**Background**
Fabricators who weld frames and housings with an arc-welding robot must bring every seam into a flat position under the torch. They need a two-axis welding positioner: a turntable that turns the work and tilts it, driven as two external axes of the robot. We expect to sell 150 a year.

**Goals**
- Carry 500 kg including the fixture, with its centre up to 200 mm above the table's face and, at the same time, 140 mm off its middle.
- Tilt 90 degrees each way at 45 deg/s or more; turn 360 degrees each way at 60 deg/s or more.
- Repeat within 0.1 mm at 250 mm from either axis.
- Offer a table at least 650 mm across. Fixtures reach 400 mm from its middle and must swing clear of machine and floor.
- Return 350 A of welding current from the table without passing it through bearings or gears.
- Last 300,000 full-load tilts from end to end.

**Constraints**
- Table face no higher than 850 mm, length no more than 1,400 mm, mass under 550 kg for the usual cell crane. It is anchored to a concrete floor.
- Customers' clamps fit 12 mm T-slots to DIN 650. Their fixtures have an 80 mm centring spigot and two 12 mm pins on a 500 mm circle.
- The robot's cabinet supplies three-phase 200 V for two servo axes, 6 kW together, and a two-channel stop. With the power off, a full load must stay where it is.
- Indoors, with spatter and grinding dust.
- Making cost: 15,000 euros at most.
- The maker is a general machine builder with machining, sheet-metal, welding and assembly shops. Foundries, forges, moulders, extruders, gear cutters, heat treaters, platers and electronics assemblers are within reach.

## Design

**Where the table sits against the tilt axis**

The load weighs 500 × 9.81 = 4,905 N. With the table on edge, its 140 mm offset asks 4,905 × 0.14 = 687 N m of the turning axis. The tilt torque depends on the layout.

A table face on the tilt axis would ask only 4,905 × 0.2 = 981 N m for the load's height. But an 800 mm fixture would then turn between the supports. With 36 mm of cradle sides, 114 for the joints, 40 of uprights and 546 of covers, the machine would be 1,536 mm long before any clearance. The limit is 1,400.

So the table rides above the uprights, with its face 282 mm from the axis. The load's height now gives 4,905 × 0.482 = 2,364 N m, and cradle and table add an estimated 370. With the offset, the worst case is √(2,734² + 687²) = 2,819 N m, at 76 degrees. That is the price of a short machine.

The axis stands 480 mm above the floor, so a 400 mm fixture on edge clears it by 80. The table's face is then at 762 mm. Its underside passes 254 mm from the axis, and the eye bolts on the uprights reach 230.

**One support or two**

A single arm would leave one side open. Its bearing would carry 4,905 × (0.338 + 0.14) = 2,345 N m of bending from the load alone, all through one upright. I use two uprights with a cradle between them. The reducer's own bearings carry the left end and an idler bearing the right.

**Turning 2,819 N m with little backlash**

A worm drive is cheaper, but its backlash grows with wear, and 0.1 mm at 250 mm leaves little room. A bought cycloidal reducer of 201:1 is rated 2,980 N m at 50 deg/s. The 4 kW motor gives 19.1 × 201 × 0.8 = 3,071 N m, so the reducer sets the limit. Reaching speed in 0.5 s takes an estimated 630 N m more, or 3,450 together; the peak is 4,000.

The motor sits in line with the reducer. A belt would shorten the cover but add a stage to buy and adjust. The length limit doesn't need it, and the cost aim decides against it.

**Two bearings on one line**

The base is welded from laser-cut S235: 20 mm uprights, 12 mm webs and a 15 mm bottom plate. It is stress-relieved, and then both uprights are faced and bored in one setting. The idler is a 22216 spherical roller bearing, which aligns itself by half a degree and floats endways. Its housing has no pilot. A mandrel on the tilt flange sets it on the reducer's axis, and two spring pins keep it there.

The rotary drive's cover swings at √(175² + 215²) = 277 mm under the axis. The webs therefore have a deep U, closed by a rolled trough 340 mm below the axis.

**The seam that is loaded both ways**

Two 18 mm cheeks of S355 carry ledges, and a 28 mm deck is screwed to these. All the tilt torque enters at the left cheek. Between rib middles 185 mm apart it becomes 2,819 / 0.185 = 15 kN, up on one side and down on the other, and it reverses with each swing. The ribs are 15 mm thick, bevelled 6 mm from both faces and welded right through, with ground toes. Each cheek is relieved before final machining.

**Stopping a runaway**

If the controller fails, the drive's peak and the load push together: about 6,800 N m. An arm on the right cheek meets padded blocks at 95 degrees, at a radius of 141.5 mm, with 48 kN. That is the steady push; the blow at speed must still be worked out for pad, arm and welds. Arm and blocks are welded on, so no friction joint lies between cheek and upright.

**A turning drive with an open middle**

The current must leave through the turning axis. A motor in line would block it. I take a hollow cycloidal reducer of 36.75:1, rated 980 N m, and set a 2 kW motor 99 mm to the front. A 17-tooth pinion and an 82-tooth wheel bring the ratio to 177. The motor can give 9.55 × 177 × 0.75 = 1,270 N m.

The gear case wraps round wheel and pinion. It is sand-cast in grey iron with 1.5 degrees of draft: at 150 a year a pattern pays, and milling this hollow shape from solid would waste most of the block. Both gears are hobbed and case-hardened 16MnCr5. Mounts and hub are turned from C45 and zinc-plated.

**350 A past the bearings**

A cable to the table would wind up with each turn. Instead a 40 mm brass shaft hangs from the table through the reducer, and two 200 A brushes take 175 A each.

A laminate disc parts table and hub. Nine M10 screws hold the table down at 15 kN each. Each presses on 530 mm² of laminate, so 28 MPa, and conical washers keep the force up. Two dowels in laminate bushes take the turning torque: 2,450 / (2 × 0.09) = 13.6 kN each at the drive's peak.

The table is 720 mm across and 28 thick, with eight T-slots. A 3 mm guard sheet covers the slots when no fixture is on, and silicone caps keep spatter off the screws.

**Cables that twist, not bend**

The rotary motor's three leads and the welding return pass through the hollow idler trunnion. They are gripped only at their ends. Over at least 600 mm, 90 degrees is 150 degrees a metre, and the torsion cable allows 180. They end on a plate under the short cover, where a worn lead is changed whole. Fixed cables run under the trough to a gasketed junction box on the left.

**Standing on its feet**

At the worst tilt, 2,819 N m tries to tip the machine over its feet, 275 mm from the middle. Its weight and the load's hold it with 995 × 9.81 × 0.275 = 2,684 N m. That is not enough, so it must be anchored before it is loaded.

**Building and servicing it**

The tilt drive goes on the base first, then the idler housing, then the left cheek. Deck, rotary drive and right cheek are built on a bench and lowered onto the left ledge's dowels. The trunnion is pushed in from outside, and the table, brushes, leads and covers follow. A gauge pin through reamed holes sets each axis's zero. Each half of the rotary cover draws off through the U of its web; taking off the rear one frees the brushes and motor plugs.

**Check against the brief**

- Load: met by the drives, to be tested for the reducers' main bearings. Tilt 2,980 against 2,819 N m, only 6% spare, but cradle and table may add √(2,980² − 687²) − 2,364 = 536 instead of the estimated 370; turn 980 against 687. A taller load must be lighter. At 67 degrees the load puts 4,905 × √(0.323² + 0.14²) = 1,727 N m on the rotary reducer's bearings, which its supplier must confirm.
- Travel: met, ±90 and ±360 degrees. Speed: met, 50 and 70 deg/s; the 60 asked of the turn needs 1,773 rpm of a 2,000 rpm motor, but 70 needs 2,068, a little over its rated speed.
- Power off: met. The brakes hold 35 × 201 / 2,819 = 2.5 and 15 × 177 / 687 = 3.9 times the load.
- Repeatability: to be tested. The limit is 1.4 arcminutes, and the reducers' lost motion must first be had from their suppliers.
- Table and interfaces: met but for the spigot: 720 mm against 650, 12 mm slots, an 80 mm bore and 12 mm pin holes on 500 mm. The bore is 5 mm deep, and the buyer must still say how long the spigots are; longer ones need a deeper bore. The guard comes off for a fixture, so spatter can then reach the slots. That stays open: strips to close them aren't in the model yet.
- Fixture swing: met, 80 mm above the floor and 52 from the eye bolts.
- Height and length: met, 765 mm over the guard against 850, and 1,246 mm against 1,400.
- Mass: 495 of 550 kg by estimate, to be weighed. The left eye bolt takes about 305 of the 340 kg it may carry upright, so the slings must hang upright from a spreader.
- Supply and stop: met, 4 + 2 = 6 kW at 200 V; the cabinet's two channels also drop the brakes.
- Welding return: met at the brushes, 175 of 200 A each, if they share evenly; that and the cable's warmth are to be tested.
- Life: to be tested, above all at the rib seams. Their stress range must be checked for fatigue before release.
- Spatter and dust: covers, caps and seals are in place; to be tested. The vents have no filters yet, which the brush holder's insulator may need against dust.
- Cost: not costed; parts and hours must be summed against the 15,000 euros. Flat welded blanks, bought reducers whose bearings carry the table and one end of the cradle, and the in-line tilt motor serve it.
- A stop pad must be renewed after a crash at speed.

design.py (build123d, millimetres) builds the pieces and their assembly, and ends with product, the parts list, where each made piece names the folder of its shop programs. Its other words: bodies: what moves as one, the first standing still; joins: how the copies of a body hold; joints: a tree, each at 0 in the pose drawn; loose: taken away before the rest moves; couples: gears, screws, belts and cables; cables: drawn only; order: each copy with the way it comes from, and how far; show: about six seconds of the product at work; prop: only held or worked on; carries: the load of its use; yearly: how many are made in a year; spec: the ratings, loads, sizes and flows of such a product; turn: leaves its place by turning; drives: what moves each axis; tools: tool points with their payload; unit: two parts of one bought reducer or screw; tolerances: datums, sizes and fits that matter, by piece. Part 1 of 4:

FILE: design.py
"""Two-axis servo welding positioner for 500 kg: a T-slot table turns on a cradle that tilts in a welded base."""
import math
from collections import namedtuple

from build123d import *


# ---------------------------------------------------------------- Screws, fits and seals
PITCH = {3: 0.5, 4: 0.7, 5: 0.8, 6: 1, 8: 1.25, 10: 1.5, 12: 1.75}
CORE = {3: 2.5, 4: 3.3, 5: 4.2, 6: 5, 8: 6.8, 10: 8.5, 12: 10.2}
CLEAR = {3: 3.4, 4: 4.5, 5: 5.5, 6: 6.6, 8: 9, 10: 11, 12: 13.5}  # ISO 273 medium
COUNTERBORE = {6: 11, 8: 15, 10: 18, 12: 20}
CAP_HEAD = {3: (5.5, 2.5), 4: (7, 3), 5: (8.5, 4), 6: (10, 5), 8: (13, 6), 10: (16, 8), 12: (18, 10)}  # ISO 4762: head, key
# Cap screws are class 12.9, set with threadlocker; those that bear on S235, brass or a sealing washer are tightened as class 8.8, those on plastics lightly.
BUTTON_HEAD = {6: (10.5, 3.3, 4)}  # ISO 7380: head, height, key
CHIP_ROOM = 2.5  # pitches of core hole under a blind thread
PLAY, PLATE_PLAY = 0.04, 0.12  # off the shaft: spigots in turned seats (H7/g6), and in milled plates (H8/f7)
LEAD = 1  # lead-in chamfer
EDGE = 0.5  # broken edge
PLUG_M, PLUG_PITCH, PLUG_L = 10, 1, 8  # DIN 906 grease plugs
CORD, GROOVE_W, GROOVE_H = 2.5, 3.15, 2  # O-rings on the pilots
CASE_CORD, CASE_GROOVE_W, CASE_GROOVE_H = 3, 4, 2.3  # O-rings on the reducers' spigots
PILOT_L, GROOVE_AT = 9, 3  # a sealed pilot, and its groove's distance from the shoulder
Ring = namedtuple("Ring", "bore outside width")
OUTPUT_SEAL = Ring(185, 210, 10)  # DIN 3760 lip seals, all on hardened, plunge-ground tracks
INPUT_SEAL = Ring(50, 68, 8)
PINION_SEAL = Ring(40, 55, 8)
TUBE_SEAL = Ring(55, 72, 8)
SEAL_WASHERS = {6: Ring(6.7, 10, 1), 8: Ring(8.7, 13, 1), 12: Ring(12.7, 18, 1.5)}  # under the screws that grease reaches
IDLER_BEARING = Ring(80, 140, 40)  # sealed spherical roller bearing 22216: it aligns itself by half a degree
CENTRE_BEARING = Ring(70, 90, 10)  # 61814
Bolts = namedtuple("Bolts", "m length spots")


def polar(diameter, count, start=0, centre=(0, 0)):
    turns = [math.radians(start + 360 * k / count) for k in range(count)]
    return [(centre[0] + diameter / 2 * math.cos(a), centre[1] + diameter / 2 * math.sin(a)) for a in turns]


def grid(xs, ys):
    return [(x, y) for y in ys for x in xs]


def mirrored(spots):
    """The same spots, seen from the other face."""
    return [(-x, y) for x, y in spots]


def thread_depth(bolts, grip):
    """A blind thread runs two pitches past the screw's tip."""
    return math.ceil(bolts.length - grip + 2 * PITCH[bolts.m])


# ---------------------------------------------------------------- Axes
AXIS_Z = 480  # tilt axis above the floor
TABLE_X = 8  # the table's axis, right of the base's middle
TABLE_TOP = 765
TILT_RANGE, TURN_RANGE = 90, 360
PAYLOAD, LOAD_RISE, LOAD_OFFSET = 500, 200, 140  # kg with the fixture; its centre may lie so far above the table's face and, at once, so far off its middle
OWN_MOMENT = 370  # N m of cradle and table at full tilt
# At each axis's zero a 10 mm gauge pin slides through two reamed holes: cheek and tilt housing, table and rotary ring. The encoders are set by it.
ZERO_D, ZERO_DEPTH, ZERO_CIRCLE = 10, 12, 252
TILT_ZERO, TURN_ZERO = polar(ZERO_CIRCLE, 1, 56.25), polar(ZERO_CIRCLE, 1, 67.5)  # each midway between two of the reducer's screws

# ---------------------------------------------------------------- Base
BASE_W, BOTTOM_T = 700, 15
HAND_HOLE, HAND_HOLE_R, HAND_HOLE_X = (160, 220), 40, 215  # in the bottom plate, to lay the cables under the trough
UPRIGHT_T, UPRIGHT_R, SPOT_FACE = 20, 175, 1
WEB_T, WEB_TOP, HORN_R = 12, 470, 15
U_W, U_BOTTOM, U_R = 590, 140, 220
TROUGH_T, TROUGH_ANGLE = 4, 74
FOOT_W, FOOT_L, FOOT_ROOT_R, FOOT_TIP_R, FOOT_CORNER_R = 76, 88, 60, 20, 6
ANCHOR_D, ANCHOR_X, ANCHOR_Y = 22, 302, 254  # for M20 anchors; it stands by itself, and is anchored in a fenced cell before it is loaded
TAB_L, TAB_W, TAB_T, TAB_CORNER, EYE_AT = 58, 40, 15, 6, 41
TAB_BEVEL = 6  # from both faces, and welded right through: 85 MPa under the left eye's 305 kg
EYE_M, EYE_SHANK, EYE_COLLAR, EYE_OUT, EYE_IN, EYE_H = 12, 20.5, 30, 54, 30, 53  # DIN 580 M12, 340 kg each on a spreader's upright slings
WAY_D, LEFT_WAY, RIGHT_WAY = 50, (100, -190), (-50, -190)  # cable ways through the uprights
GROMMET = Ring(44, 56, 2)  # bore, lip and its thickness
BASE_D = 2 * (UPRIGHT_R + WEB_T)
UPRIGHT_X = BASE_W / 2 - UPRIGHT_T  # inner faces
SEAT_X = UPRIGHT_X + SPOT_FACE

# ---------------------------------------------------------------- Reducer mounts, alike on both axes
MOUNT_D, MOUNT_T, MOUNT_SINK = 330, 16, 10.5
HOUSING_SPIGOT, RING_SPIGOT, SEAL_SHOULDER = 272, 260, 200
MOUNT_BOLTS = Bolts(10, 20, polar(300, 12))
OUTPUT_D, OUTPUT_GAP = 230, 2  # tilt flange and table hub
OUTPUT_GRIP = 33  # under the screws into a carrier
CARRIER_PROUD, CARRIER_THREAD = 2, 20
Reducer = namedtuple("Reducer", "outside flange spigot front rear carrier length pilot ratio")
Motor = namedtuple("Motor", "square corner flange length pilot pilot_l shaft shaft_l end_m key sockets")

# ---------------------------------------------------------------- Tilt drive
TILT_REDUCER = Reducer(270, 32, 232, 18, 40, 210, 118, 80, 201)  # solid cycloidal reducer of the 2500 N m class
TILT_MOTOR = Motor(180, 18, 20, 235, 114.3, 4, 35, 79, 8, (10, 8, 50), (130, 175, 220))  # 4 kW
TILT_CASE_BOLTS = Bolts(10, 90, polar(252, 16))
TILT_CARRIER_BOLTS = Bolts(12, 50, polar(150, 12, 15))
TILT_MOTOR_BOLTS = Bolts(12, 40, polar(200, 4, 45))
CHEEK_BOLTS = Bolts(12, 35, polar(160, 12))
FLANGE_SPIGOT, FLANGE_ROOM_D, FLANGE_ROOM_L = 120, 50, 45
FACE_GROOVE = Ring(168, 175, GROOVE_H)  # its O-ring keeps the main bearing's grease from the carrier's screws
ADAPTER_D, ADAPTER_L, ADAPTER_GRIP = 276, 119, 46
ADAPTER_ROOMS = ((214, 70), (120, 90))  # diameter, depth of the grease room
ADAPTER_PORT = (101.25, 56)  # angle and place of its grease port
INPUT_GAP, INPUT_HUB_L, INPUT_D, INPUT_L, INPUT_SCREW_L, INPUT_GRIP = 8, 79, 30, 146, 60, 44  # input gear

# ---------------------------------------------------------------- Idler
IDLER_D, IDLER_T, IDLER_LIP, IDLER_FLOAT = 230, 16, 5, 3
# The housing has no pilot: a mandrel on the tilt flange sets it on the reducer's axis, and there it is tightened, drilled with the upright, and pinned.
IDLER_BOSS, IDLER_BOSS_L, IDLER_SHIFT = 160, 35, 2.5  # it can shift so far each way
IDLER_CIRCLE = 204
IDLER_BOLTS = Bolts(10, 35, polar(IDLER_CIRCLE, 12))
IDLER_WASHER = Ring(10.5, 25, 4)  # DIN 7349, over the wide holes
IDLER_PIN, IDLER_PIN_SPOTS = Ring(7.5, 12, 32), polar(IDLER_CIRCLE, 2, 165)  # ISO 8752
JACK_M, JACK_SPOTS = 8, polar(174, 2, 90)
TRUNNION_D, PASSAGE_D = 100, 60
TRUNNION_BOLTS = Bolts(10, 30, polar(80, 8, 22.5))
SHOULDER_D, SHOULDER_L, TRUNNION_END = 90, 4, 7  # before and behind the bearing
CIRCLIP, CIRCLIP_GROOVE_W = Ring(76.5, 91, 2.5), 2.65  # DIN 471 80 x 2.5

# ---------------------------------------------------------------- Tilt stops
# The arm is welded to the right cheek and the blocks to the right upright, so nothing can slip or go on askew. The drive's peak and the
# full load press on together with 6800 N m: 48 kN, 41 MPa on a pad, 120 MPa in the welds, a sixth of the idler bearing's static rating.
STOP_ANGLE, STOP_RADIUS, STOP_L = 95, 145.5, 55
ARM_W, ARM_T, STOP_H, STOP_T = 40, 36, 50, 43
ARM_L, ARM_RADIUS = 45, 141.5  # it swings between the idler's washers and the webs
PAD_W, PAD_H, PAD_FLOOR = 30, 20, 6  # it is renewed after a crash at speed
PAD_BOLTS = Bolts(6, 16, grid([-15, 15], [0]))

# ---------------------------------------------------------------- Cradle
CHEEK_X = 255  # inner faces, from the table's axis
CHEEK_T, CHEEK_W, CHEEK_UP, CHEEK_DOWN, CHEEK_TOP_CUT, CHEEK_FOOT_CUT = 18, 210, 180, 100, 15, 38
CHEEK_RECESS, CHEEK_HOLE = 4, 32
LEDGE_T, LEDGE_L, LEDGE_ROOT_T, LEDGE_SEAT_L = 18, 105, 20, 70  # the deck's seat is milled into it after welding
RIB_T, RIB_L, RIB_ROOT, RIB_TIP = 15, 88, 32, 15
LEDGE_SEAM, RIB_SEAM = 10, 5  # legs of their fillet welds on the cheek
RIB_BEVEL = 6  # from both faces, welded right through, and the toes ground smooth: the tilt's torque reverses in this seam
DECK_Z, DECK_T, DECK_L, DECK_W, DECK_D, DECK_BLEND, DECK_CORNER = 617, 28, 430, 200, 364, 110, 10  # faced on both sides
DECK_BOLTS = Bolts(12, 40, grid([175], [-51, -17, 17, 51]) + grid([202], [-34, 0, 34]))  # one end
DOWEL_D, DOWEL_L, DOWEL_DEPTH, DOWEL_SPOTS = 10, 30, 15, grid([188], [-74, 74])  # ISO 2338
DOWEL_FIT = 0.03  # tight in ledges and table, free in deck and bushes

# ---------------------------------------------------------------- Rotary drive
TURN_REDUCER = Reducer(250.5, 26, 199, 10, 12, 180, 72, 100, 36.75)  # hollow cycloidal reducer, RV-100C size
TURN_MOTOR = Motor(130, 12, 12, 177, 110, 6, 22, 55, 6, (6, 6, 25), (115, 144, 166))  # 2 kW
REDUCER_BORE, RING_SPIGOT_L = 61, 6
TURN_CASE_BOLTS = Bolts(10, 55, polar(233, 16, -78.75)[1:-1])  # open where the pinion passes
TURN_CARRIER_BOLTS = Bolts(12, 50, polar(160, 9, 90))
MODULE, PINION_TEETH, WHEEL_TEETH, BACKLASH = 2, 17, 82, 0.1  # backlash off each gear, enough for the quench
MOTOR_Y = -MODULE * (PINION_TEETH + WHEEL_TEETH) / 2
WHEEL_T, WHEEL_BORE, WHEEL_SINK, WHEEL_DROP = 18, 80, 7, 4
WHEEL_BOLTS, WHEEL_SINK_D, WHEEL_SINK_R = Bolts(6, 20, polar(98, 6)), 12, 1
CENTRE_FLANGE, CENTRE_FLANGE_T, CENTRE_D, CENTRE_L = 112, 12, 76, 45  # the reducer's centre shaft
CASE_H, CASE_FLANGE_D, CASE_FLANGE_T, CASE_D, CASE_ROOM_D, CASE_FLOOR, CASE_FILLET = 82, 260, 18, 202, 184, 23, 15  # gear case
RELIEF_D, RELIEF_H = 84, 1  # under the centre bearing: only its outer ring bears
CASE_DRAFT, CASE_ROOT_R, CASE_SKIM = 1.5, 4, 2  # as cast; the skim comes off under the screws
NOSE_D, NOSE_FLANGE_D, NOSE_ROOM_D, NOSE_ROOM_H, NOSE_PILOT = 100, 112, 44, 50, 56
DRAIN_SPOT, FILL_Z = (-72, 0), 52
BLOCK_H, BLOCK_GRIP, BLOCK_RECESS = 48, 33, 10  # rotary motor adapter
WEEP_D, WEEP_Z = 4, 7.5  # grease that passes the pinion's seal runs out here, before it reaches the motor
BLOCK_BOLTS = Bolts(8, 45, polar(80, 4, 45))
TURN_MOTOR_BOLTS = Bolts(8, 25, polar(145, 4, 45))
PINION_GAP, PINION_HUB_L, PINION_NECK_D, PINION_NECK_L, PINION_T, PINION_SCREW_L = 8, 47, 28, 17, 22, 45
PINION_GRIP, KEYWAY_L, KEY_RELIEF_D, KEY_RELIEF_W = 32, 31, 28.5, 6
HUB_POCKET, HUB_FLOOR = 120, 30
TUBE_BORE, TUBE_FLANGE, TUBE_FLANGE_T, TUBE_PILOT, TUBE_PROUD = 47, 88, 8, 60, 2
TUBE_BOLTS = Bolts(6, 16, polar(75, 4, 45))

# ---------------------------------------------------------------- Table
TABLE_D, TABLE_T = 720, 28
SLOTS, SLOT_FROM, SLOT_W, SLOT_HEAD_W, SLOT_HEAD_H, SLOT_DEPTH = 8, 140, 12, 20, 9, 20  # T-slots DIN 650-12
FIXTURE_BORE, FIXTURE_BORE_L = 80, 5  # H7, it centres a fixture
FIXTURE_PIN_D, FIXTURE_PIN_DEPTH, FIXTURE_PIN_SPOTS = 12, 16, polar(500, 2, 180 / SLOTS)  # H7, they clock it
GUARD_T, GUARD_HOLE, GUARD_HEAD = 3, 7, 11.2  # spatter guard over the slots, off for a fixture
GUARD_BOLTS = Bolts(5, 12, polar(666, SLOTS, 180 / SLOTS))
TABLE_SEAT, TABLE_RECESS, TABLE_PILOT_L = 232, 1, 4
DISC_T, DISC_BORE, DISC_SPIGOT_L, DISC_PLAY = 7, 100, 3, 0.1  # insulating disc
# Each screw is set to 15 kN: 28 MPa on the laminate, kept up by a conical washer. It stands in a cup, and a cap keeps spatter and dust out.
TABLE_BOLTS, TABLE_POCKET, TABLE_SINK = Bolts(10, 35, polar(200, 9, 90)), 35, 21
WASHER, SPRING_WASHER = Ring(10.5, 30, 2.5), Ring(10.5, 23, 2.8)  # ISO 7093, and DIN 6796 as tightened
SLEEVE_HOLE, SLEEVE_L, SLEEVE_FLOOR, SLEEVE_CUP, SLEEVE_CUP_H, SLEEVE_PLAY = 15, 12, 2, 31, 17.5, 0.2
SCREW_CAP_T, SCREW_CAP_SKIRT, SCREW_CAP_SQUEEZE = 3, Ring(24, SLEEVE_CUP, 6), 0.6
# Two dowels in shut laminate bushes clock and drive the table: 14 kN each at the drive's peak, 39 MPa in a bush, friction not counted.
DRIVE_PIN_D, DRIVE_PIN_L, DRIVE_PIN_DEPTH, DRIVE_SPOTS = 16, 40, 17, polar(180, 9, 110)[:5:4]  # ISO 2338; 160 degrees apart, so it fits one way only
BUSH_D, BUSH_L, BUSH_FLOOR, BUSH_DEPTH, BUSH_TIGHT, BUSH_WAY = 24, 30, 6, 24, 0.06, 24.5  # the press closes a bush, so it is bored to size in the hub
DRIVE_POSITION = 0.025  # zone of the dowels' holes in table and hub

# ---------------------------------------------------------------- Test pieces that lie loose on the table
TEST_DISC_D, TEST_DISC_T = 580, 2
TEST_NUT, TEST_NUT_L, TEST_NUT_BORE, TEST_NUT_MOUTH, TEST_NUT_CHAMFER = 52, 52, 18, 36, 3
TEST_BAR = (42, 120, 14)
NUT_STANDS, NUT_LIES, BAR_LIES = (-103, -178, -12), (201, 50, -10), (91, -145, -9)  # x, y, angle

# ---------------------------------------------------------------- Welding return, 350 A
COLLECTOR_D, COLLECTOR_L, TRACK_D, TRACK_L, COLLECTOR_SEAT, COLLECTOR_SINK = 40, 328, 38, 88, 3, 14
COLLECTOR_BOLTS = Bolts(8, 20, polar(23, 3, 90))
HOLDER_W, HOLDER_H, HOLDER_Y = 56, 115, 52
BRUSH_W, BRUSH_H, BRUSH_R, BRUSH_PLAY, BRUSH_DROPS = 25, 32, 7, 0.2, (38, 76)
SPRING_D, SPRING_WIRE, SPRING_COILS, SPRING_L, SPRING_FREE = 24, 1.8, 5, 30, 45
CAP_T, CAP_BOLTS = 4, Bolts(8, 20, [(0, -12), (0, -103)])  # each also clamps a brush's lug
PIGTAIL_D, PIGTAIL_R, PIGTAIL_WAY = 8, 30, 18  # 35 mm2 braid, its loop, and the cap's hole that its lug passes
INSULATOR_L, INSULATOR_W, INSULATOR_T, INSULATOR_SINK = 110, 40, 20, 10
HOLDER_BOLTS = Bolts(6, 20, grid([-17, 17], [0]))
INSULATOR_BOLTS = Bolts(6, 30, grid([-42, 42], [0]))
SMALL_WASHER = Ring(6.4, 12, 1.6)  # ISO 7089 M6
Lug = namedtuple("Lug", "m palm width length barrel")
EARTH_LUG, BRUSH_LUG = Lug(10, 4.5, 22, 48, 17), Lug(CAP_BOLTS.m, 3.5, 17, 34, 12)  # 70 and 35 mm2
LUG_BOLT, LUG_DROP = Bolts(EARTH_LUG.m, 20, [(0, 0)]), 103

# ---------------------------------------------------------------- Covers
SKIN, SKIN_R, RIM_T, RIM_W, RIM_SCREW_AT = 2, 2, 3, 20, 12
COVER_DROP = 235  # their floors, under the tilt axis
Cover = namedtuple("Cover", "radius length cut_l cut_h bend_r rim_top columns vent_l vent_w rows first pitch")
TILT_COVER = Cover(145, 410, 60, 65, 24, 152, (77, 203, 329), 78, 4, 13, -32, 13.8)
IDLER_COVER = Cover(112, 136, 46, 78, 4, 140, (70,), 78, 3.5, 17, -27, 9.4)
COVER_SCREW_M, COVER_SCREW_L = 6, 12  # button heads
TILT_RIM_ANGLES, IDLER_RIM_ANGLES, RIM_SCREW_DROPS = (45, 135), (90,), (60, 200)
POT_W, POT_D, POT_H, POT_CUT, POT_SEAM = 212, 350, 352, 44, 0.5  # rotary cover: two halves, each so far from the middle
POT_VENT_L, POT_VENT_W, POT_VENTS, POT_VENT_FIRST, POT_VENT_PITCH = 92, 4, 22, -35, 13.4
POT_NOTCH_W, POT_NOTCH_H = 160, 37  # round the gear case's flange
EAR_L, EAR_W, EAR_Y, EAR_SCREW_AT = 24, 38, 101, 14
WINDOW_W, WINDOW_H, WINDOW_R, WINDOW_DROP, TRIM = 78, 110, 20, 282, 3  # open to the seam, so that the cables stay in place
STRAP_L, STRAP_W, STRAP_T, STRAP_R = 190, 48, 6, 5  # it joins the halves' floors
STRAP_BOLTS = Bolts(5, 8, grid([-83, 83], [-14, 14]))

# ---------------------------------------------------------------- Junction box, earth plate and board
PLATE_T, PLATE_R, PLATE_GAP = 5, 5, 2
PLATE_FROM, PLATE_TO, PLATE_L, PLATE_H = -130, 45, 82, 92  # connector plate: back and floor of the junction box
PLATE_BOLTS = Bolts(6, 16, grid([-107, 23], [-212, -160]))
BOX_T, FRAME_T, FRAME_W, GASKET_T, GASKET_GAP = 3, 5, 12, 3, 2  # the box keeps dust from board, cell and terminals
LID_BOLTS = Bolts(4, 10, grid([-123, 38], [-223, -150]))
ENTRY, ENTRY_CUT, ENTRY_AT = (76, 50, 15), (52, 36), (-188, 53)  # split cable entry on its front wall; plugs pass the cut-out
ENTRY_BOLTS = Bolts(4, 20, grid([-32, 32], [-16, 16]))
ENTRY_SPOTS = grid([16, 0, -16], [-9, 9])  # power, brake and encoder: of the rotary motor, then of the tilt motor
SOCKET_AT, SOCKET_CUT, SOCKET_BODY, HOOD = (-62, 52), (82, 35), (113, 43, 29), (93, 43, 62)  # size 16B
SOCKET_BOLTS = Bolts(4, 10, grid([-51.5, 51.5], [-16, 16]))
SOCKET_FLANGE_T, BOND_M, BOND_SCREW_L, BOND_AT = 5, 5, 20, (-107, -186)  # the bond screw goes on into the upright
LOCK_WASHER = Ring(5.3, 10, 0.8)  # DIN 6798, it bites through the zinc
BOND_WASHER, BOND_LUG_T, BOND_BARREL = Ring(5.3, 10, 1), 1, (-8, 0, 12)  # ISO 7089 M5; where the wire leaves the angled lug
EARTH_FROM, EARTH_TO, EARTH_L, EARTH_H, SHELF_L = -95, 95, 68, 102, 96  # earth plate
EARTH_BOLTS = Bolts(6, 16, grid([-85, 85], [-208, -168]))
OUTLET_M, OUTLET_AT, OUTLET_TAB, OUTLET_H = 30, (60, 44), 12, 38  # welding cable socket
OUTLET_NUT, OUTLET_NUT_H, OUTLET_BOLT = 36, 6, LUG_BOLT._replace(length=16)
GLAND_M, GLAND_PITCH, GLAND_AT = 32, 1.5, (OUTLET_AT[0], OUTLET_AT[1] + (OUTLET_TAB + EARTH_LUG.barrel) / 2 + EDGE)  # split; the lug passes its hole
Coupling = namedtuple("Coupling", "m nut spots")  # on the shelf: the leads that flex with the tilt plug in here, and are changed whole
POWER_COUPLING, SIGNAL_COUPLING = Coupling(25, 30, [(-74, 72)]), Coupling(16, 19, grid([-38, -6], [72]))
COUPLING_BACK, COUPLING_L, COUPLING_NUT_H, COUPLING_FROM, COUPLING_TOP, COUPLING_PLAY = 16, 24, 4, 12, 56, 0.5
BOARD_L, BOARD_W, BOARD_T, BOARD_R, BOARD_AT, PILLAR_H = 100, 56, 1.6, 3, (-42, -184), 8
BOARD_BOLTS = Bolts(3, 6, grid([-46, 46], [-24, 24]))
CELL_AT, CELL_HOLE, CELL_HOLES = (0, 14), 2.6, ((23.2, -6), (-23.2, 6))  # holder of the AA cell
BOARD_PLUGS = {"J1": (-25, -20), "J2": (4, -20), "J3": (28, -20)}  # cabinet, tilt encoder, rotary encoder
POWER_PLUG, SIGNAL_PLUG = (28, 32), (16, 20)  # thread, body
SOCKET_H, PLUG_H, PLUG_REACH = 16, 54, 45
POWER_D, SIGNAL_D, WIRE_D, EARTH_D, HARNESS_D = 12, 7, 4, 16, 28
GUIDE_L, GUIDE_SQUEEZE, GUIDE_PLAY = 12, 0.4, 2
GUIDE_WAYS = ((POWER_D, -12, 9), (SIGNAL_D, -14, -8), (SIGNAL_D, 0, -19), (EARTH_D, 12, 2))  # cable, and its place in the trunnion

# ---------------------------------------------------------------- Places that follow from the sizes
TILT_CARRIER_X = -BASE_W / 2 + TILT_REDUCER.front + CARRIER_PROUD
ADAPTER_X = -BASE_W / 2 - TILT_REDUCER.flange
TILT_MOTOR_X = ADAPTER_X - ADAPTER_L
FLANGE_L = TABLE_X - CHEEK_X - CHEEK_T - TILT_CARRIER_X
TRUNNION_X = TABLE_X + CHEEK_X + CHEEK_T - CHEEK_RECESS
BEARING_X = SEAT_X - IDLER_T + IDLER_LIP + IDLER_FLOAT
CIRCLIP_X = BEARING_X + IDLER_BEARING.width
TRUNNION_L = CIRCLIP_X + TRUNNION_END - TRUNNION_X
RING_Z = DECK_Z + DECK_T
TURN_REDUCER_Z = RING_Z - RING_SPIGOT_L
HUB_Z = TURN_REDUCER_Z + TURN_REDUCER.front + CARRIER_PROUD
CASE_Z = TURN_REDUCER_Z - TURN_REDUCER.flange - CASE_H
WHEEL_Z = HUB_Z - TURN_REDUCER.length - WHEEL_DROP  # its upper face
TURN_MOTOR_Z = CASE_Z - BLOCK_H
TABLE_FACE = TABLE_TOP - GUARD_T
TABLE_Z = TABLE_FACE - TABLE_T
DISC_Z = TABLE_Z + TABLE_RECESS - DISC_T
HUB_H = DISC_Z - HUB_Z
TUBE_L = HUB_Z + HUB_FLOOR - CASE_Z + TUBE_PROUD
COLLECTOR_Z = TABLE_Z + TABLE_RECESS + TABLE_PILOT_L + COLLECTOR_SEAT
HOLDER_Z = CASE_Z - INSULATOR_T
BRUSH_BACK = HOLDER_Y + HOLDER_W / 2 - SPRING_L
BRUSH_SPOTS = [(0, -drop) for drop in BRUSH_DROPS]
DECK_SPOTS = [(s * x, y) for s in (1, -1) for x, y in DECK_BOLTS.spots]
DECK_DOWELS = [(s * x, y) for s in (1, -1) for x, y in DOWEL_SPOTS]
NOSE_SPOTS = [(x, y + MOTOR_Y) for x, y in BLOCK_BOLTS.spots]
INSULATOR_SPOTS = [(x, y + HOLDER_Y) for x, y in INSULATOR_BOLTS.spots]
SOCKET_SPOTS = [(x + SOCKET_AT[0], y + SOCKET_AT[1]) for x, y in SOCKET_BOLTS.spots]
PILLAR_SPOTS = [(x + BOARD_AT[0], y + BOARD_AT[1]) for x, y in BOARD_BOLTS.spots]
EAR_BOLTS = Bolts(6, 12, grid([-POT_W / 2 - EAR_SCREW_AT, POT_W / 2 + EAR_SCREW_AT], [-EAR_Y, EAR_Y]))


def rim_bolts(cover, angles):
    r = cover.radius + RIM_SCREW_AT
    top = [(r * math.cos(math.radians(a)), r * math.sin(math.radians(a))) for a in angles]
    return Bolts(COVER_SCREW_M, COVER_SCREW_L, top + grid([-r, r], [-d for d in RIM_SCREW_DROPS]))


TILT_RIM_BOLTS, IDLER_RIM_BOLTS = rim_bolts(TILT_COVER, TILT_RIM_ANGLES), rim_bolts(IDLER_COVER, IDLER_RIM_ANGLES)

# ---------------------------------------------------------------- Features that many pieces share
UP, DOWN = (Align.CENTER, Align.CENTER, Align.MIN), (Align.CENTER, Align.CENTER, Align.MAX)


def chamfered(corners):
    """The points (radius, z) of a half section given as corners (diameter, z) or (diameter, z, chamfer)."""
    plain, points = [Vector(c[0] / 2, c[1]) for c in corners], []
    for k, corner in enumerate(corners):
        here, neighbours = plain[k], (plain[k - 1], plain[(k + 1) % len(plain)])
        points += [here + (n - here).normalized() * corner[2] for n in neighbours] if len(corner) > 2 else [here]
    return [(p.X, p.Y) for p in points]


def half_section(corners):
    with BuildSketch(Plane.XZ) as sketch:
        with BuildLine():
            Polyline(*chamfered(corners), close=True)
        make_face()
    return sketch.sketch


def rounded(corners, plane=Plane.XY):
    """A sketch from corners (x, y) or (x, y, radius)."""
    with BuildSketch(plane) as sketch:
        with BuildLine():
            Polyline(*[c[:2] for c in corners], close=True)
        make_face()
        for x, y, radius in (c for c in corners if len(c) > 2):
            fillet(sketch.vertices().sort_by_distance((x, y, 0))[0], radius)
    return sketch.sketch


def both_sides(corners):
    return corners + [(-c[0], *c[1:]) for c in reversed(corners)]


def face_at(z, way=1):
    return Plane(origin=(0, 0, z), x_dir=(1, 0, 0), z_dir=(0, 0, way))


def holes(spots, diameter, z=0, depth=None, way=1):
    """Holes from the face at z, which looks up (way 1) or down (-1); through if they have no depth."""
    with Locations(*[Pos(x, y) * face_at(z, way).location for x, y in spots]):
        Hole(diameter / 2, depth)


def core_depth(m, depth):
    return depth + math.ceil(CHIP_ROOM * PITCH[m])


def tapped(spots, m, z, depth, way=1):
    holes(spots, m, z, depth, way)
    holes(spots, CORE[m], z, core_depth(m, depth), way)


def counterbored(bolts, z, sink, way=1):
    holes(bolts.spots, CLEAR[bolts.m])
    holes(bolts.spots, COUNTERBORE[bolts.m], z, sink, way)


def rims(part, diameter, centre=(0, 0)):
    """The round edges of that diameter about an upright axis, lowest first."""
    on_axis = lambda e: math.hypot(e.arc_center.X - centre[0], e.arc_center.Y - centre[1]) < 0.01
    return part.edges().filter_by(GeomType.CIRCLE).filter_by(lambda e: abs(2 * e.radius - diameter) < 0.01 and on_axis(e)).group_by(Axis.Z)


def sealed_pilot(diameter, z, way):
    """Corners of a pilot with its O-ring groove, from the shoulder at z to its tip."""
    d, root, near, far = diameter - PLAY, diameter - 2 * GROOVE_H, z + way * GROOVE_AT, z + way * (GROOVE_AT + GROOVE_W)
    return [(d, z), (d, near), (root, near), (root, far), (d, far), (d, z + way * PILOT_L, LEAD)]


def gear_outline(teeth):
    """Involute teeth of 20 degrees, one of them on +x."""
    pitch_r, pressure = MODULE * teeth / 2, math.radians(20)
    base_r, tip_r, root_r = pitch_r * math.cos(pressure), pitch_r + MODULE, pitch_r - 1.25 * MODULE
    involute = lambda r: math.sqrt(max(r * r / base_r**2 - 1, 0)) - math.acos(min(base_r / r, 1))
    half = lambda r: (math.pi * MODULE - 2 * BACKLASH) / 4 / pitch_r + involute(pitch_r) - involute(r)
    at = lambda r, a: (r * math.cos(a), r * math.sin(a))
    low, step = max(base_r, root_r), 2 * math.pi / teeth
    flank = (low, (2 * low + tip_r) / 3, (low + 2 * tip_r) / 3, tip_r)
    gap = [at(root_r, half(low)), at(root_r, step - half(low))]
    with BuildLine(mode=Mode.PRIVATE) as tooth:
        Spline(*[at(r, -half(r)) for r in flank])
        Line(at(tip_r, -half(tip_r)), at(tip_r, half(tip_r)))
        Spline(*[at(r, half(r)) for r in reversed(flank)])
        Polyline(*([at(low, half(low)), *gap, at(low, step - half(low))] if low > root_r else gap))
    with BuildSketch() as sketch:
        make_face([Rot(0, 0, 360 * k / teeth) * edge for k in range(teeth) for edge in tooth.edges()])
    return sketch.sketch


# ================================================================ Base
def bottom_outline():
    inner, outer, edge = ANCHOR_X - FOOT_W / 2, ANCHOR_X + FOOT_W / 2, BASE_D / 2
    foot = [(inner, edge, FOOT_ROOT_R), (inner, edge + FOOT_L, FOOT_TIP_R), (outer, edge + FOOT_L, FOOT_CORNER_R), (outer, edge), (BASE_W / 2, edge)]
    return rounded(both_sides(foot + [(c[0], -c[1], *c[2:]) for c in reversed(foot)]))


def hand_holes():
    with BuildSketch() as sketch:
        with Locations((-HAND_HOLE_X, 0), (HAND_HOLE_X, 0)):
            RectangleRounded(*HAND_HOLE, HAND_HOLE_R)
    return sketch.sketch


def make_bottom_plate():
    with BuildPart() as plate:
        extrude(bottom_outline(), BOTTOM_T, dir=(0, 0, 1))
        holes(grid([-ANCHOR_X, ANCHOR_X], [-ANCHOR_Y, ANCHOR_Y]), ANCHOR_D)
        extrude(hand_holes(), BOTTOM_T, mode=Mode.SUBTRACT)
    return plate.part


def upright_outline():
    foot = BOTTOM_T - AXIS_Z
    with BuildSketch() as sketch:
        with BuildLine():
            Polyline((-UPRIGHT_R, 0), (-UPRIGHT_R, foot), (UPRIGHT_R, foot), (UPRIGHT_R, 0))
            CenterArc((0, 0), UPRIGHT_R, 0, 180)
        make_face()
    return sketch.sketch


Upright = namedtuple("Upright", "bore seat way pins threads")
LEFT_UPRIGHT = Upright(HOUSING_SPIGOT, MOUNT_D + 4, LEFT_WAY, [], {MOUNT_BOLTS.m: MOUNT_BOLTS.spots, COVER_SCREW_M: TILT_RIM_BOLTS.spots + PLATE_BOLTS.spots, BOND_M: [BOND_AT]})
RIGHT_UPRIGHT = Upright(IDLER_BOSS + 2 * IDLER_SHIFT, IDLER_D + 4 * IDLER_SHIFT, RIGHT_WAY, mirrored(IDLER_PIN_SPOTS),
                        {IDLER_BOLTS.m: IDLER_BOLTS.spots, COVER_SCREW_M: IDLER_RIM_BOLTS.spots + EARTH_BOLTS.spots})


def upright(sizes):
    """Origin on the tilt axis, in the inner face; z points outward."""
    with BuildPart() as plate:
        extrude(upright_outline(), UPRIGHT_T, dir=(0, 0, 1))
        holes([(0, 0)], sizes.bore)  # bored after welding; the lead-in is on the housing that enters it
        holes([(0, 0)], sizes.seat, 0, SPOT_FACE, -1)
        holes([sizes.way], WAY_D)
        if sizes.pins:
            holes(sizes.pins, IDLER_PIN.outside)
        for m, spots in sizes.threads.items():
            holes(spots, m)
    return plate.part


def make_left_upright():
    return upright(LEFT_UPRIGHT)


def make_right_upright():
    return upright(RIGHT_UPRIGHT)


def web_outline():
    return rounded(both_sides([(BASE_W / 2, BOTTOM_T), (BASE_W / 2, WEB_TOP), (U_W / 2, WEB_TOP, HORN_R), (U_W / 2, U_BOTTOM, U_R)]))


def make_web():
    with BuildPart() as web:
        extrude(web_outline(), WEB_T, dir=(0, 0, 1))
    return web.part


def make_trough():
    """Rolled to the webs' U; origin under the middle of its floor."""
    flat = U_W / 2 - U_R
    with BuildPart() as trough:
        with BuildSketch(Plane.XZ):
            Rectangle(2 * flat, TROUGH_T, align=(Align.CENTER, Align.MIN))
            for side in (1, -1):
                with BuildLine():
                    arcs = [CenterArc((side * flat, U_R + TROUGH_T), r, -90, side * TROUGH_ANGLE) for r in (U_R, U_R + TROUGH_T)]
                    Line(arcs[0] @ 0, arcs[1] @ 0)
                    Line(arcs[0] @ 1, arcs[1] @ 1)
                make_face()
        extrude(amount=UPRIGHT_R, both=True)
    return trough.part


def tab_outline():
    with BuildSketch() as sketch:
        Rectangle(TAB_L, TAB_W, align=(Align.MIN, Align.CENTER))
        chamfer(sketch.vertices().group_by(Axis.X)[-1], TAB_CORNER)
    return sketch.sketch


def make_lifting_tab():
    with BuildPart() as tab:
        extrude(tab_outline(), TAB_T, dir=(0, 0, 1))
        chamfer(tab.edges().filter_by(Axis.Y).group_by(Axis.X)[0], TAB_BEVEL)
        holes([(EYE_AT, 0)], EYE_M)
    return tab.part


def make_tab_seam():
    """The weld that fills one of a tab's bevels, dressed flush."""
    with BuildPart() as seam:
        extrude(rounded([(0, 0), (TAB_BEVEL, 0), (0, TAB_BEVEL)], Plane.XZ), TAB_W / 2, both=True)
    return seam.part


# ================================================================ Tilt drive
def mount_section(reducer, spigot, spigot_l):
    """A reducer's mount: flange, spigot, the bore and shoulder for the output seal, and the seat for the case."""
    seal_z, seat_z = MOUNT_T - OUTPUT_SEAL.width, reducer.front + CARRIER_PROUD + OUTPUT_GAP - spigot_l
    shoulder = [(SEAL_SHOULDER, seal_z), (SEAL_SHOULDER, seat_z), (reducer.spigot, seat_z)] if reducer.spigot > SEAL_SHOULDER else [(reducer.spigot, seal_z)]
    return [(reducer.spigot, -spigot_l, LEAD), (spigot - PLATE_PLAY, -spigot_l, LEAD), (spigot - PLATE_PLAY, 0), (MOUNT_D, 0, EDGE), (MOUNT_D, MOUNT_T, EDGE),
            (OUTPUT_SEAL.outside, MOUNT_T, LEAD), (OUTPUT_SEAL.outside, seal_z), *shoulder]


HOUSING_SPIGOT_L = UPRIGHT_T - SPOT_FACE
TILT_HOUSING = mount_section(TILT_REDUCER, HOUSING_SPIGOT, HOUSING_SPIGOT_L)
TILT_CASE_THREAD = thread_depth(TILT_CASE_BOLTS, ADAPTER_GRIP + TILT_REDUCER.flange)


def make_tilt_housing():
    with BuildPart() as housing:
        revolve(half_section(TILT_HOUSING), Axis.Z)
        counterbored(MOUNT_BOLTS, MOUNT_T, MOUNT_SINK)
        tapped(TILT_CASE_BOLTS.spots, TILT_CASE_BOLTS.m, -HOUSING_SPIGOT_L, TILT_CASE_THREAD, -1)
        holes(TILT_ZERO, ZERO_D, MOUNT_T, ZERO_DEPTH)
    return housing.part


FLANGE_LAND = MOUNT_T - SEAT_X + OUTPUT_GAP - TILT_CARRIER_X
FLANGE_TIP = FLANGE_L + CHEEK_RECESS - EDGE
TILT_FLANGE = [(FLANGE_ROOM_D, -PILOT_L, LEAD), *sealed_pilot(TILT_REDUCER.pilot, 0, -1)[::-1], (OUTPUT_SEAL.bore, 0, LEAD), (OUTPUT_SEAL.bore, FLANGE_LAND),
               (OUTPUT_D, FLANGE_LAND, LEAD), (OUTPUT_D, FLANGE_L, LEAD), (FLANGE_SPIGOT - PLATE_PLAY, FLANGE_L), (FLANGE_SPIGOT - PLATE_PLAY, FLANGE_TIP, EDGE),
               (PLUG_M - PLUG_PITCH, FLANGE_TIP), (PLUG_M - PLUG_PITCH, FLANGE_ROOM_L - PILOT_L), (FLANGE_ROOM_D, FLANGE_ROOM_L - PILOT_L)]
CHEEK_THREAD, PLUG_THREAD = thread_depth(CHEEK_BOLTS, CHEEK_T), PLUG_L + 4 * PLUG_PITCH


def make_tilt_flange():
    with BuildPart() as flange:
        revolve(half_section(TILT_FLANGE), Axis.Z)
        counterbored(TILT_CARRIER_BOLTS, FLANGE_L, FLANGE_L - OUTPUT_GRIP)
        tapped(CHEEK_BOLTS.spots, CHEEK_BOLTS.m, FLANGE_L, CHEEK_THREAD)
        holes([(0, 0)], PLUG_M, FLANGE_TIP, PLUG_THREAD)
        with BuildSketch():
            Circle(FACE_GROOVE.outside / 2)
            Circle(FACE_GROOVE.bore / 2, mode=Mode.SUBTRACT)
        extrude(amount=FACE_GROOVE.width, mode=Mode.SUBTRACT)
    return flange.part


(ROOM_D, ROOM_Z), (NECK_D, NECK_Z) = ADAPTER_ROOMS
ADAPTER_SEAT_L, ADAPTER_PILOT_Z = TILT_REDUCER.rear + 2, ADAPTER_L - TILT_MOTOR.pilot_l - 1
TILT_ADAPTER = [(TILT_REDUCER.spigot, 0, LEAD), (ADAPTER_D, 0, LEAD), (ADAPTER_D, ADAPTER_L, LEAD), (TILT_MOTOR.pilot, ADAPTER_L, LEAD), (TILT_MOTOR.pilot, ADAPTER_PILOT_Z),
                (INPUT_SEAL.bore + 6, ADAPTER_PILOT_Z), (INPUT_SEAL.bore + 6, NECK_Z + INPUT_SEAL.width), (INPUT_SEAL.outside, NECK_Z + INPUT_SEAL.width),
                (INPUT_SEAL.outside, NECK_Z, LEAD), (NECK_D, NECK_Z), (NECK_D, ROOM_Z), (ROOM_D, ROOM_Z), (ROOM_D, ADAPTER_SEAT_L), (TILT_REDUCER.spigot, ADAPTER_SEAT_L)]
TILT_MOTOR_THREAD = thread_depth(TILT_MOTOR_BOLTS, TILT_MOTOR.flange)
ADAPTER_PLUG = Rot(0, 0, ADAPTER_PORT[0]) * Pos(ADAPTER_D / 2, 0, ADAPTER_PORT[1]) * Rot(0, 90, 0)
ADAPTER_PORT_L = (ADAPTER_D - ROOM_D) / 2 + 2


def make_tilt_adapter():
    with BuildPart() as adapter:
        revolve(half_section(TILT_ADAPTER), Axis.Z)
        counterbored(TILT_CASE_BOLTS, ADAPTER_L, ADAPTER_L - ADAPTER_GRIP)
        tapped(TILT_MOTOR_BOLTS.spots, TILT_MOTOR_BOLTS.m, ADAPTER_L, TILT_MOTOR_THREAD)
        with Locations(ADAPTER_PLUG):
            Hole(PLUG_M / 2, PLUG_THREAD)
            Hole((PLUG_M - PLUG_PITCH) / 2, ADAPTER_PORT_L)
    return adapter.part


# ================================================================ Idler
IDLER_FLOOR, IDLER_HOLE = IDLER_T - IDLER_LIP, IDLER_BOLTS.m + 2 * IDLER_SHIFT
IDLER_SEAT, TRUNNION_SEAT = IDLER_BEARING.outside + PLAY, IDLER_BEARING.bore + 0.02  # G7, and m5 ground
IDLER_HOUSING = [(IDLER_SEAT, -IDLER_BOSS_L, LEAD), (IDLER_BOSS, -IDLER_BOSS_L, LEAD), (IDLER_BOSS, 0), (IDLER_D, 0, EDGE), (IDLER_D, IDLER_T, EDGE),
                 (TRUNNION_D + 3, IDLER_T, EDGE), (TRUNNION_D + 3, IDLER_FLOOR), (IDLER_SEAT, IDLER_FLOOR)]


def make_idler_housing():
    """The bearing's outer ring floats in it."""
    with BuildPart() as housing:
        revolve(half_section(IDLER_HOUSING), Axis.Z)
        holes(IDLER_BOLTS.spots, IDLER_HOLE)
        holes(IDLER_PIN_SPOTS, IDLER_PIN.outside)
        holes(JACK_SPOTS, JACK_M)
    return housing.part


SHOULDER_Z = BEARING_X - TRUNNION_X
CIRCLIP_GROOVE = (CIRCLIP_X - TRUNNION_X, CIRCLIP_X - TRUNNION_X + CIRCLIP_GROOVE_W)
TRUNNION = [(PASSAGE_D, 0, LEAD), (TRUNNION_D - PLATE_PLAY, 0, EDGE), (TRUNNION_D - PLATE_PLAY, SHOULDER_Z - SHOULDER_L, EDGE), (SHOULDER_D, SHOULDER_Z - SHOULDER_L),
            (SHOULDER_D, SHOULDER_Z), (TRUNNION_SEAT, SHOULDER_Z), (TRUNNION_SEAT, CIRCLIP_GROOVE[0]), *[(CIRCLIP.bore, z) for z in CIRCLIP_GROOVE],
            (TRUNNION_SEAT, CIRCLIP_GROOVE[1]), (TRUNNION_SEAT, TRUNNION_L, LEAD), (PASSAGE_D, TRUNNION_L, 2 * LEAD)]
TRUNNION_THREAD = thread_depth(TRUNNION_BOLTS, CHEEK_T - CHEEK_RECESS)


def make_trunnion():
    with BuildPart() as trunnion:
        revolve(half_section(TRUNNION), Axis.Z)
        tapped(TRUNNION_BOLTS.spots, TRUNNION_BOLTS.m, 0, TRUNNION_THREAD, -1)
    return trunnion.part


# ================================================================ Tilt stops
def make_stop_arm():
    with BuildPart() as arm:
        Box(ARM_W, ARM_L, ARM_T, align=UP)
    return arm.part


PAD_THREAD = thread_depth(PAD_BOLTS, PAD_FLOOR)


def make_stop_block():
    """Origin in the middle of the pad's seat; y points to the upright."""
    with BuildPart() as block:
        with Locations((0, (STOP_T - PAD_W) / 2, 0)):
            Box(STOP_L, STOP_T, STOP_H, align=DOWN)
        tapped(PAD_BOLTS.spots, PAD_BOLTS.m, 0, PAD_THREAD)
    return block.part


# ================================================================ Cradle
def cheek_outline():
    with BuildSketch() as sketch:
        with Locations((0, (CHEEK_UP - CHEEK_DOWN) / 2)):
            Rectangle(CHEEK_W, CHEEK_UP + CHEEK_DOWN)
        chamfer(sketch.vertices().group_by(Axis.Y)[-1], CHEEK_TOP_CUT)
        chamfer(sketch.vertices().group_by(Axis.Y)[0], CHEEK_FOOT_CUT)
    return sketch.sketch


Cheek = namedtuple("Cheek", "recess hole bolts zero")
LEFT_CHEEK, RIGHT_CHEEK = Cheek(FLANGE_SPIGOT, CHEEK_HOLE, CHEEK_BOLTS, mirrored(TILT_ZERO)), Cheek(TRUNNION_D, PASSAGE_D, TRUNNION_BOLTS, [])


def cheek(sizes):
    """Origin on the tilt axis, in the inner face; z points outward."""
    with BuildPart() as plate:
        extrude(cheek_outline(), CHEEK_T, dir=(0, 0, 1))
        holes([(0, 0)], sizes.hole)
        holes([(0, 0)], sizes.recess, CHEEK_T, CHEEK_RECESS)
        chamfer(rims(plate, sizes.recess)[-1], LEAD)
        holes(sizes.bolts.spots, CLEAR[sizes.bolts.m])
        if sizes.zero:
            holes(sizes.zero, ZERO_D)
    return plate.part


def make_left_cheek():
    return cheek(LEFT_CHEEK)


def make_right_cheek():
    return cheek(RIGHT_CHEEK)


def ledge_outline():
    return rounded([(CHEEK_X - LEDGE_L, -DECK_W / 2), (CHEEK_X, -DECK_W / 2), (CHEEK_X, DECK_W / 2), (CHEEK_X - LEDGE_L, DECK_W / 2)])


def make_ledge():
    """Origin on the table's axis."""
    with BuildPart() as ledge:
        extrude(ledge_outline(), LEDGE_ROOT_T, dir=(0, 0, 1))
        with Locations((CHEEK_X - LEDGE_L, 0, LEDGE_T)):
            Box(LEDGE_SEAT_L, DECK_W, LEDGE_ROOT_T, align=(Align.MIN, Align.CENTER, Align.MIN), mode=Mode.SUBTRACT)
        holes(DECK_BOLTS.spots, CLEAR[DECK_BOLTS.m])
        holes(DOWEL_SPOTS, DOWEL_D - DOWEL_FIT)
    return ledge.part


def rib_outline():
    return rounded([(0, 0), (-RIB_L, 0), (-RIB_L, -RIB_TIP), (0, -RIB_ROOT)])


def make_rib():
    with BuildPart() as rib:
        extrude(rib_outline(), RIB_T, dir=(0, 0, 1))
        chamfer(rib.edges().filter_by(Axis.Y).group_by(Axis.X)[-1], RIB_BEVEL)
    return rib.part


RIB_PLACES = [Pos(CHEEK_X, y, 0) * Rot(90, 0, 0) for y in (DECK_W / 2, RIB_T - DECK_W / 2)]  # from the ledge's origin


def make_ledge_seam():
    """The fillet weld on the cheek: along the ledge's top, and down both ribs. Origin as the ledge's."""
    top = [(CHEEK_X, LEDGE_ROOT_T), (CHEEK_X - LEDGE_SEAM, LEDGE_ROOT_T), (CHEEK_X, LEDGE_ROOT_T + LEDGE_SEAM)]
    with BuildPart() as seam:
        extrude(rounded(top, Plane.XZ), DECK_W / 2 + RIB_SEAM, both=True)
        for s in (1, -1):
            side = [(CHEEK_X, s * DECK_W / 2), (CHEEK_X - RIB_SEAM, s * DECK_W / 2), (CHEEK_X, s * (DECK_W / 2 + RIB_SEAM))]
            extrude(rounded(side, Plane.XY.offset(-RIB_ROOT)), RIB_ROOT + LEDGE_ROOT_T, dir=(0, 0, 1))
    return seam.part


def make_rib_seam():
    """The weld under the ledge: it fills the ribs' bevels, and runs as a fillet round their feet, up their inner sides and from one to the other. Origin as the ledge's."""
    inner, toe = DECK_W / 2 - RIB_T, RIB_ROOT - RIB_SEAM * (RIB_ROOT - RIB_TIP) / RIB_L
    under = [(CHEEK_X, 0), (CHEEK_X - RIB_SEAM, 0), (CHEEK_X, -RIB_SEAM)]
    root = [(0, 0), (-RIB_SEAM, 0), (-RIB_SEAM, -toe), (0, -RIB_ROOT - RIB_SEAM)]
    with BuildPart() as seam:
        extrude(rounded(under, Plane.XZ), inner, both=True)
        for s, place in zip((1, -1), RIB_PLACES):
            side = [(CHEEK_X, s * inner), (CHEEK_X - RIB_SEAM, s * inner), (CHEEK_X, s * (inner - RIB_SEAM))]
            extrude(rounded(side), RIB_ROOT, dir=(0, 0, -1))
            extrude(rounded(root, Plane(place)), RIB_T, dir=Plane(place).z_dir)
            add(place * make_rib(), mode=Mode.SUBTRACT)
    return seam.part


def deck_outline():
    with BuildSketch() as sketch:
        RectangleRounded(DECK_L, DECK_W, DECK_CORNER)
        Circle(DECK_D / 2)
        fillet(sketch.vertices().filter_by_position(Axis.X, -DECK_D / 2, DECK_D / 2).filter_by(lambda v: abs(abs(v.Y) - DECK_W / 2) < 0.01), DECK_BLEND)
    return sketch.sketch

EAR_THREAD = thread_depth(EAR_BOLTS, SKIN)


def make_deck():
    with BuildPart() as deck:
        extrude(deck_outline(), DECK_T, dir=(0, 0, 1))
        holes([(0, 0)], RING_SPIGOT)
        chamfer(rims(deck, RING_SPIGOT)[-1], LEAD)
        holes(MOUNT_BOLTS.spots, MOUNT_BOLTS.m)
        holes(DECK_SPOTS, DECK_BOLTS.m)
        holes(DECK_DOWELS, DOWEL_D + DOWEL_FIT, 0, DOWEL_DEPTH, -1)
        chamfer([edge for spot in DECK_DOWELS for edge in rims(deck, DOWEL_D + DOWEL_FIT, spot)[0]], LEAD)
        holes(EAR_BOLTS.spots, CORE[EAR_BOLTS.m])
        holes(EAR_BOLTS.spots, EAR_BOLTS.m, 0, EAR_THREAD, -1)
    return deck.part


# ================================================================ Rotary drive
ROTARY_RING = mount_section(TURN_REDUCER, RING_SPIGOT, RING_SPIGOT_L)
TURN_CASE_THREAD = thread_depth(TURN_CASE_BOLTS, CASE_FLANGE_T + TURN_REDUCER.flange)


def make_rotary_ring():
    with BuildPart() as ring:
        revolve(half_section(ROTARY_RING), Axis.Z)
        counterbored(MOUNT_BOLTS, MOUNT_T, MOUNT_SINK)
        tapped(TURN_CASE_BOLTS.spots, TURN_CASE_BOLTS.m, -RING_SPIGOT_L, TURN_CASE_THREAD, -1)
        holes(TURN_ZERO, ZERO_D, MOUNT_T, ZERO_DEPTH)
    return ring.part


HUB_LAND = RING_Z + MOUNT_T + OUTPUT_GAP - HUB_Z
HUB = [(TUBE_PILOT, -PILOT_L, EDGE), *sealed_pilot(TURN_REDUCER.pilot, 0, -1)[::-1], (OUTPUT_SEAL.bore, 0, LEAD), (OUTPUT_SEAL.bore, HUB_LAND), (OUTPUT_D, HUB_LAND, LEAD),
       (OUTPUT_D, HUB_H, LEAD), (HUB_POCKET, HUB_H, LEAD), (HUB_POCKET, HUB_FLOOR), (TUBE_PILOT, HUB_FLOOR, LEAD)]
TABLE_SCREW_Z = TABLE_FACE - TABLE_SINK + SLEEVE_FLOOR + WASHER.width + SPRING_WASHER.width
TABLE_THREAD, TUBE_THREAD = thread_depth(TABLE_BOLTS, TABLE_SCREW_Z - DISC_Z), thread_depth(TUBE_BOLTS, TUBE_FLANGE_T)


def make_hub():
    with BuildPart() as hub:
        revolve(half_section(HUB), Axis.Z)
        counterbored(TURN_CARRIER_BOLTS, HUB_H, HUB_H - OUTPUT_GRIP)
        tapped(TABLE_BOLTS.spots, TABLE_BOLTS.m, HUB_H, TABLE_THREAD)
        tapped(TUBE_BOLTS.spots, TUBE_BOLTS.m, HUB_FLOOR, TUBE_THREAD)
        holes(DRIVE_SPOTS, BUSH_D, HUB_H, BUSH_DEPTH)
    return hub.part


BORE_TUBE = [(TUBE_BORE, -TUBE_L, EDGE), (TUBE_SEAL.bore, -TUBE_L, LEAD), (TUBE_SEAL.bore, -PILOT_L), *sealed_pilot(TUBE_PILOT, 0, -1)[::-1], (TUBE_FLANGE, 0, EDGE),
             (TUBE_FLANGE, TUBE_FLANGE_T, EDGE), (TUBE_BORE, TUBE_FLANGE_T, EDGE)]


def make_bore_tube():
    """It turns with the hub and keeps the grease from the passage."""
    with BuildPart() as tube:
        revolve(half_section(BORE_TUBE), Axis.Z)
        holes(TUBE_BOLTS.spots, CLEAR[TUBE_BOLTS.m])
    return tube.part


def case_outline(diameter, nose_d):
    """A circle round the wheel, blended into the nose round the pinion."""
    body, nose, nose_centre = diameter / 2 + CASE_FILLET, nose_d / 2 + CASE_FILLET, Vector(0, MOTOR_Y)
    y = (body**2 - nose**2 + MOTOR_Y**2) / (2 * MOTOR_Y)
    blends = [Vector(side * math.sqrt(body**2 - y**2), y) for side in (1, -1)]
    on_body, on_nose = [b * (diameter / 2 / body) for b in blends], [nose_centre + (b - nose_centre) * (nose_d / 2 / nose) for b in blends]
    with BuildSketch() as sketch:
        with BuildLine():
            ThreePointArc(on_body[0], (0, diameter / 2), on_body[1])
            RadiusArc(on_body[1], on_nose[1], CASE_FILLET)
            ThreePointArc(on_nose[1], (0, MOTOR_Y - nose_d / 2), on_nose[0])
            RadiusArc(on_nose[0], on_body[0], CASE_FILLET)
        make_face()
    return sketch.sketch


CASE_BODY, CASE_FLANGE = (CASE_D, NOSE_D), (CASE_FLANGE_D, NOSE_FLANGE_D)
CASE_SEAT_L, CASE_WAY_D = TURN_REDUCER.rear + 1, TUBE_SEAL.bore + 9
CASE_SEAT_D = TURN_REDUCER.spigot + PLAY  # milled, H8
CASE_BEARING_Z = CASE_FLOOR - CENTRE_BEARING.width
CASE_FILL = Pos(0, CASE_D / 2 - 1, FILL_Z) * Rot(-90, 0, 0)
NOSE_THREAD, INSULATOR_THREAD = thread_depth(BLOCK_BOLTS, BLOCK_GRIP), thread_depth(INSULATOR_BOLTS, INSULATOR_T + SMALL_WASHER.width)


def case_casting(stock=0):
    """The outside as cast, with stock on both faces. The mould parts at the flange's face."""
    flange_z = CASE_H - CASE_FLANGE_T - CASE_SKIM
    body, flange = (Plane.XY.offset(CASE_H) * case_outline(*sizes) for sizes in (CASE_BODY, CASE_FLANGE))
    with BuildPart() as casting:
        extrude(body, -stock - CASE_H, taper=CASE_DRAFT)
        extrude(flange, flange_z - CASE_H, taper=CASE_DRAFT)
        fillet(casting.faces().filter_by(Plane.XY).sort_by(Axis.Z)[1].inner_wires()[0].edges(), CASE_ROOT_R)
        if stock:
            extrude(flange, stock, taper=CASE_DRAFT)
    return casting.part


def make_gear_case():
    with BuildPart() as case:
        add(case_casting())
        holes([(0, 0)], CASE_SEAT_D, CASE_H, CASE_SEAT_L)
        holes([(0, 0)], CASE_ROOM_D, CASE_H, CASE_H - CASE_FLOOR)
        holes([(0, 0)], CENTRE_BEARING.outside, CASE_FLOOR, CENTRE_BEARING.width)
        holes([(0, 0)], RELIEF_D, CASE_BEARING_Z, RELIEF_H)
        holes([(0, 0)], CASE_WAY_D)
        holes([(0, 0)], TUBE_SEAL.outside, 0, TUBE_SEAL.width, -1)
        holes([(0, MOTOR_Y)], NOSE_PILOT, 0, PILOT_L + 1, -1)
        holes([(0, MOTOR_Y)], NOSE_ROOM_D, 0, NOSE_ROOM_H, -1)
        chamfer(rims(case, CASE_SEAT_D)[-1] + rims(case, TUBE_SEAL.outside)[0] + rims(case, NOSE_PILOT, (0, MOTOR_Y))[0], LEAD)
        chamfer(rims(case, CENTRE_BEARING.outside)[-1], EDGE)
        counterbored(TURN_CASE_BOLTS, 0, CASE_H - CASE_FLANGE_T, -1)
        tapped(NOSE_SPOTS, BLOCK_BOLTS.m, 0, NOSE_THREAD, -1)
        tapped(INSULATOR_SPOTS, INSULATOR_BOLTS.m, 0, INSULATOR_THREAD, -1)
        holes([DRAIN_SPOT], PLUG_M - PLUG_PITCH)
        holes([DRAIN_SPOT], PLUG_M, 0, PLUG_THREAD, -1)
        with Locations(CASE_FILL):
            Hole(PLUG_M / 2, PLUG_THREAD)
    return case.part


def motor_outline(motor):
    with BuildSketch() as sketch:
        Rectangle(motor.square, motor.square)
        chamfer(sketch.vertices(), motor.corner)
    return sketch.sketch


BLOCK_SEAL_Z = BLOCK_RECESS + LEAD + PINION_SEAL.width
BLOCK_BORE = [(NOSE_ROOM_D, BLOCK_H + PILOT_L), (NOSE_ROOM_D, BLOCK_SEAL_Z), (PINION_SEAL.outside, BLOCK_SEAL_Z), (PINION_SEAL.outside, BLOCK_RECESS, LEAD),
              (TURN_MOTOR.pilot, BLOCK_RECESS), (TURN_MOTOR.pilot, 0, LEAD)]
BLOCK_ROUND = TURN_MOTOR.square + 40  # the turned blank, over the square's corners
ROTARY_ADAPTER = [*BLOCK_BORE, (BLOCK_ROUND, 0), (BLOCK_ROUND, BLOCK_H), *sealed_pilot(NOSE_PILOT, BLOCK_H, 1)]
TURN_MOTOR_THREAD = thread_depth(TURN_MOTOR_BOLTS, TURN_MOTOR.flange)
WEEP_PLACES = [Rot(0, 0, a) * Pos(TURN_MOTOR.square / 2, 0, WEEP_Z) * Rot(0, 90, 0) for a in (0, 180)]
WEEP_L = (TURN_MOTOR.square - TURN_MOTOR.pilot) / 2 + LEAD


def make_rotary_adapter():
    with BuildPart() as adapter:
        revolve(half_section(ROTARY_ADAPTER), Axis.Z)
        extrude(motor_outline(TURN_MOTOR), BLOCK_H + PILOT_L, dir=(0, 0, 1), mode=Mode.INTERSECT)
        counterbored(BLOCK_BOLTS, 0, BLOCK_H - BLOCK_GRIP, -1)
        tapped(TURN_MOTOR_BOLTS.spots, TURN_MOTOR_BOLTS.m, 0, TURN_MOTOR_THREAD, -1)
        with Locations(*WEEP_PLACES):
            Hole(WEEP_D / 2, WEEP_L)
    return adapter.part


WHEEL_D, PINION_D = MODULE * (WHEEL_TEETH + 2), MODULE * (PINION_TEETH + 2)
CENTRE_WHEEL = [(WHEEL_BORE, 0, EDGE), (WHEEL_D, 0), (WHEEL_D, WHEEL_T), (WHEEL_BORE, WHEEL_T, EDGE)]
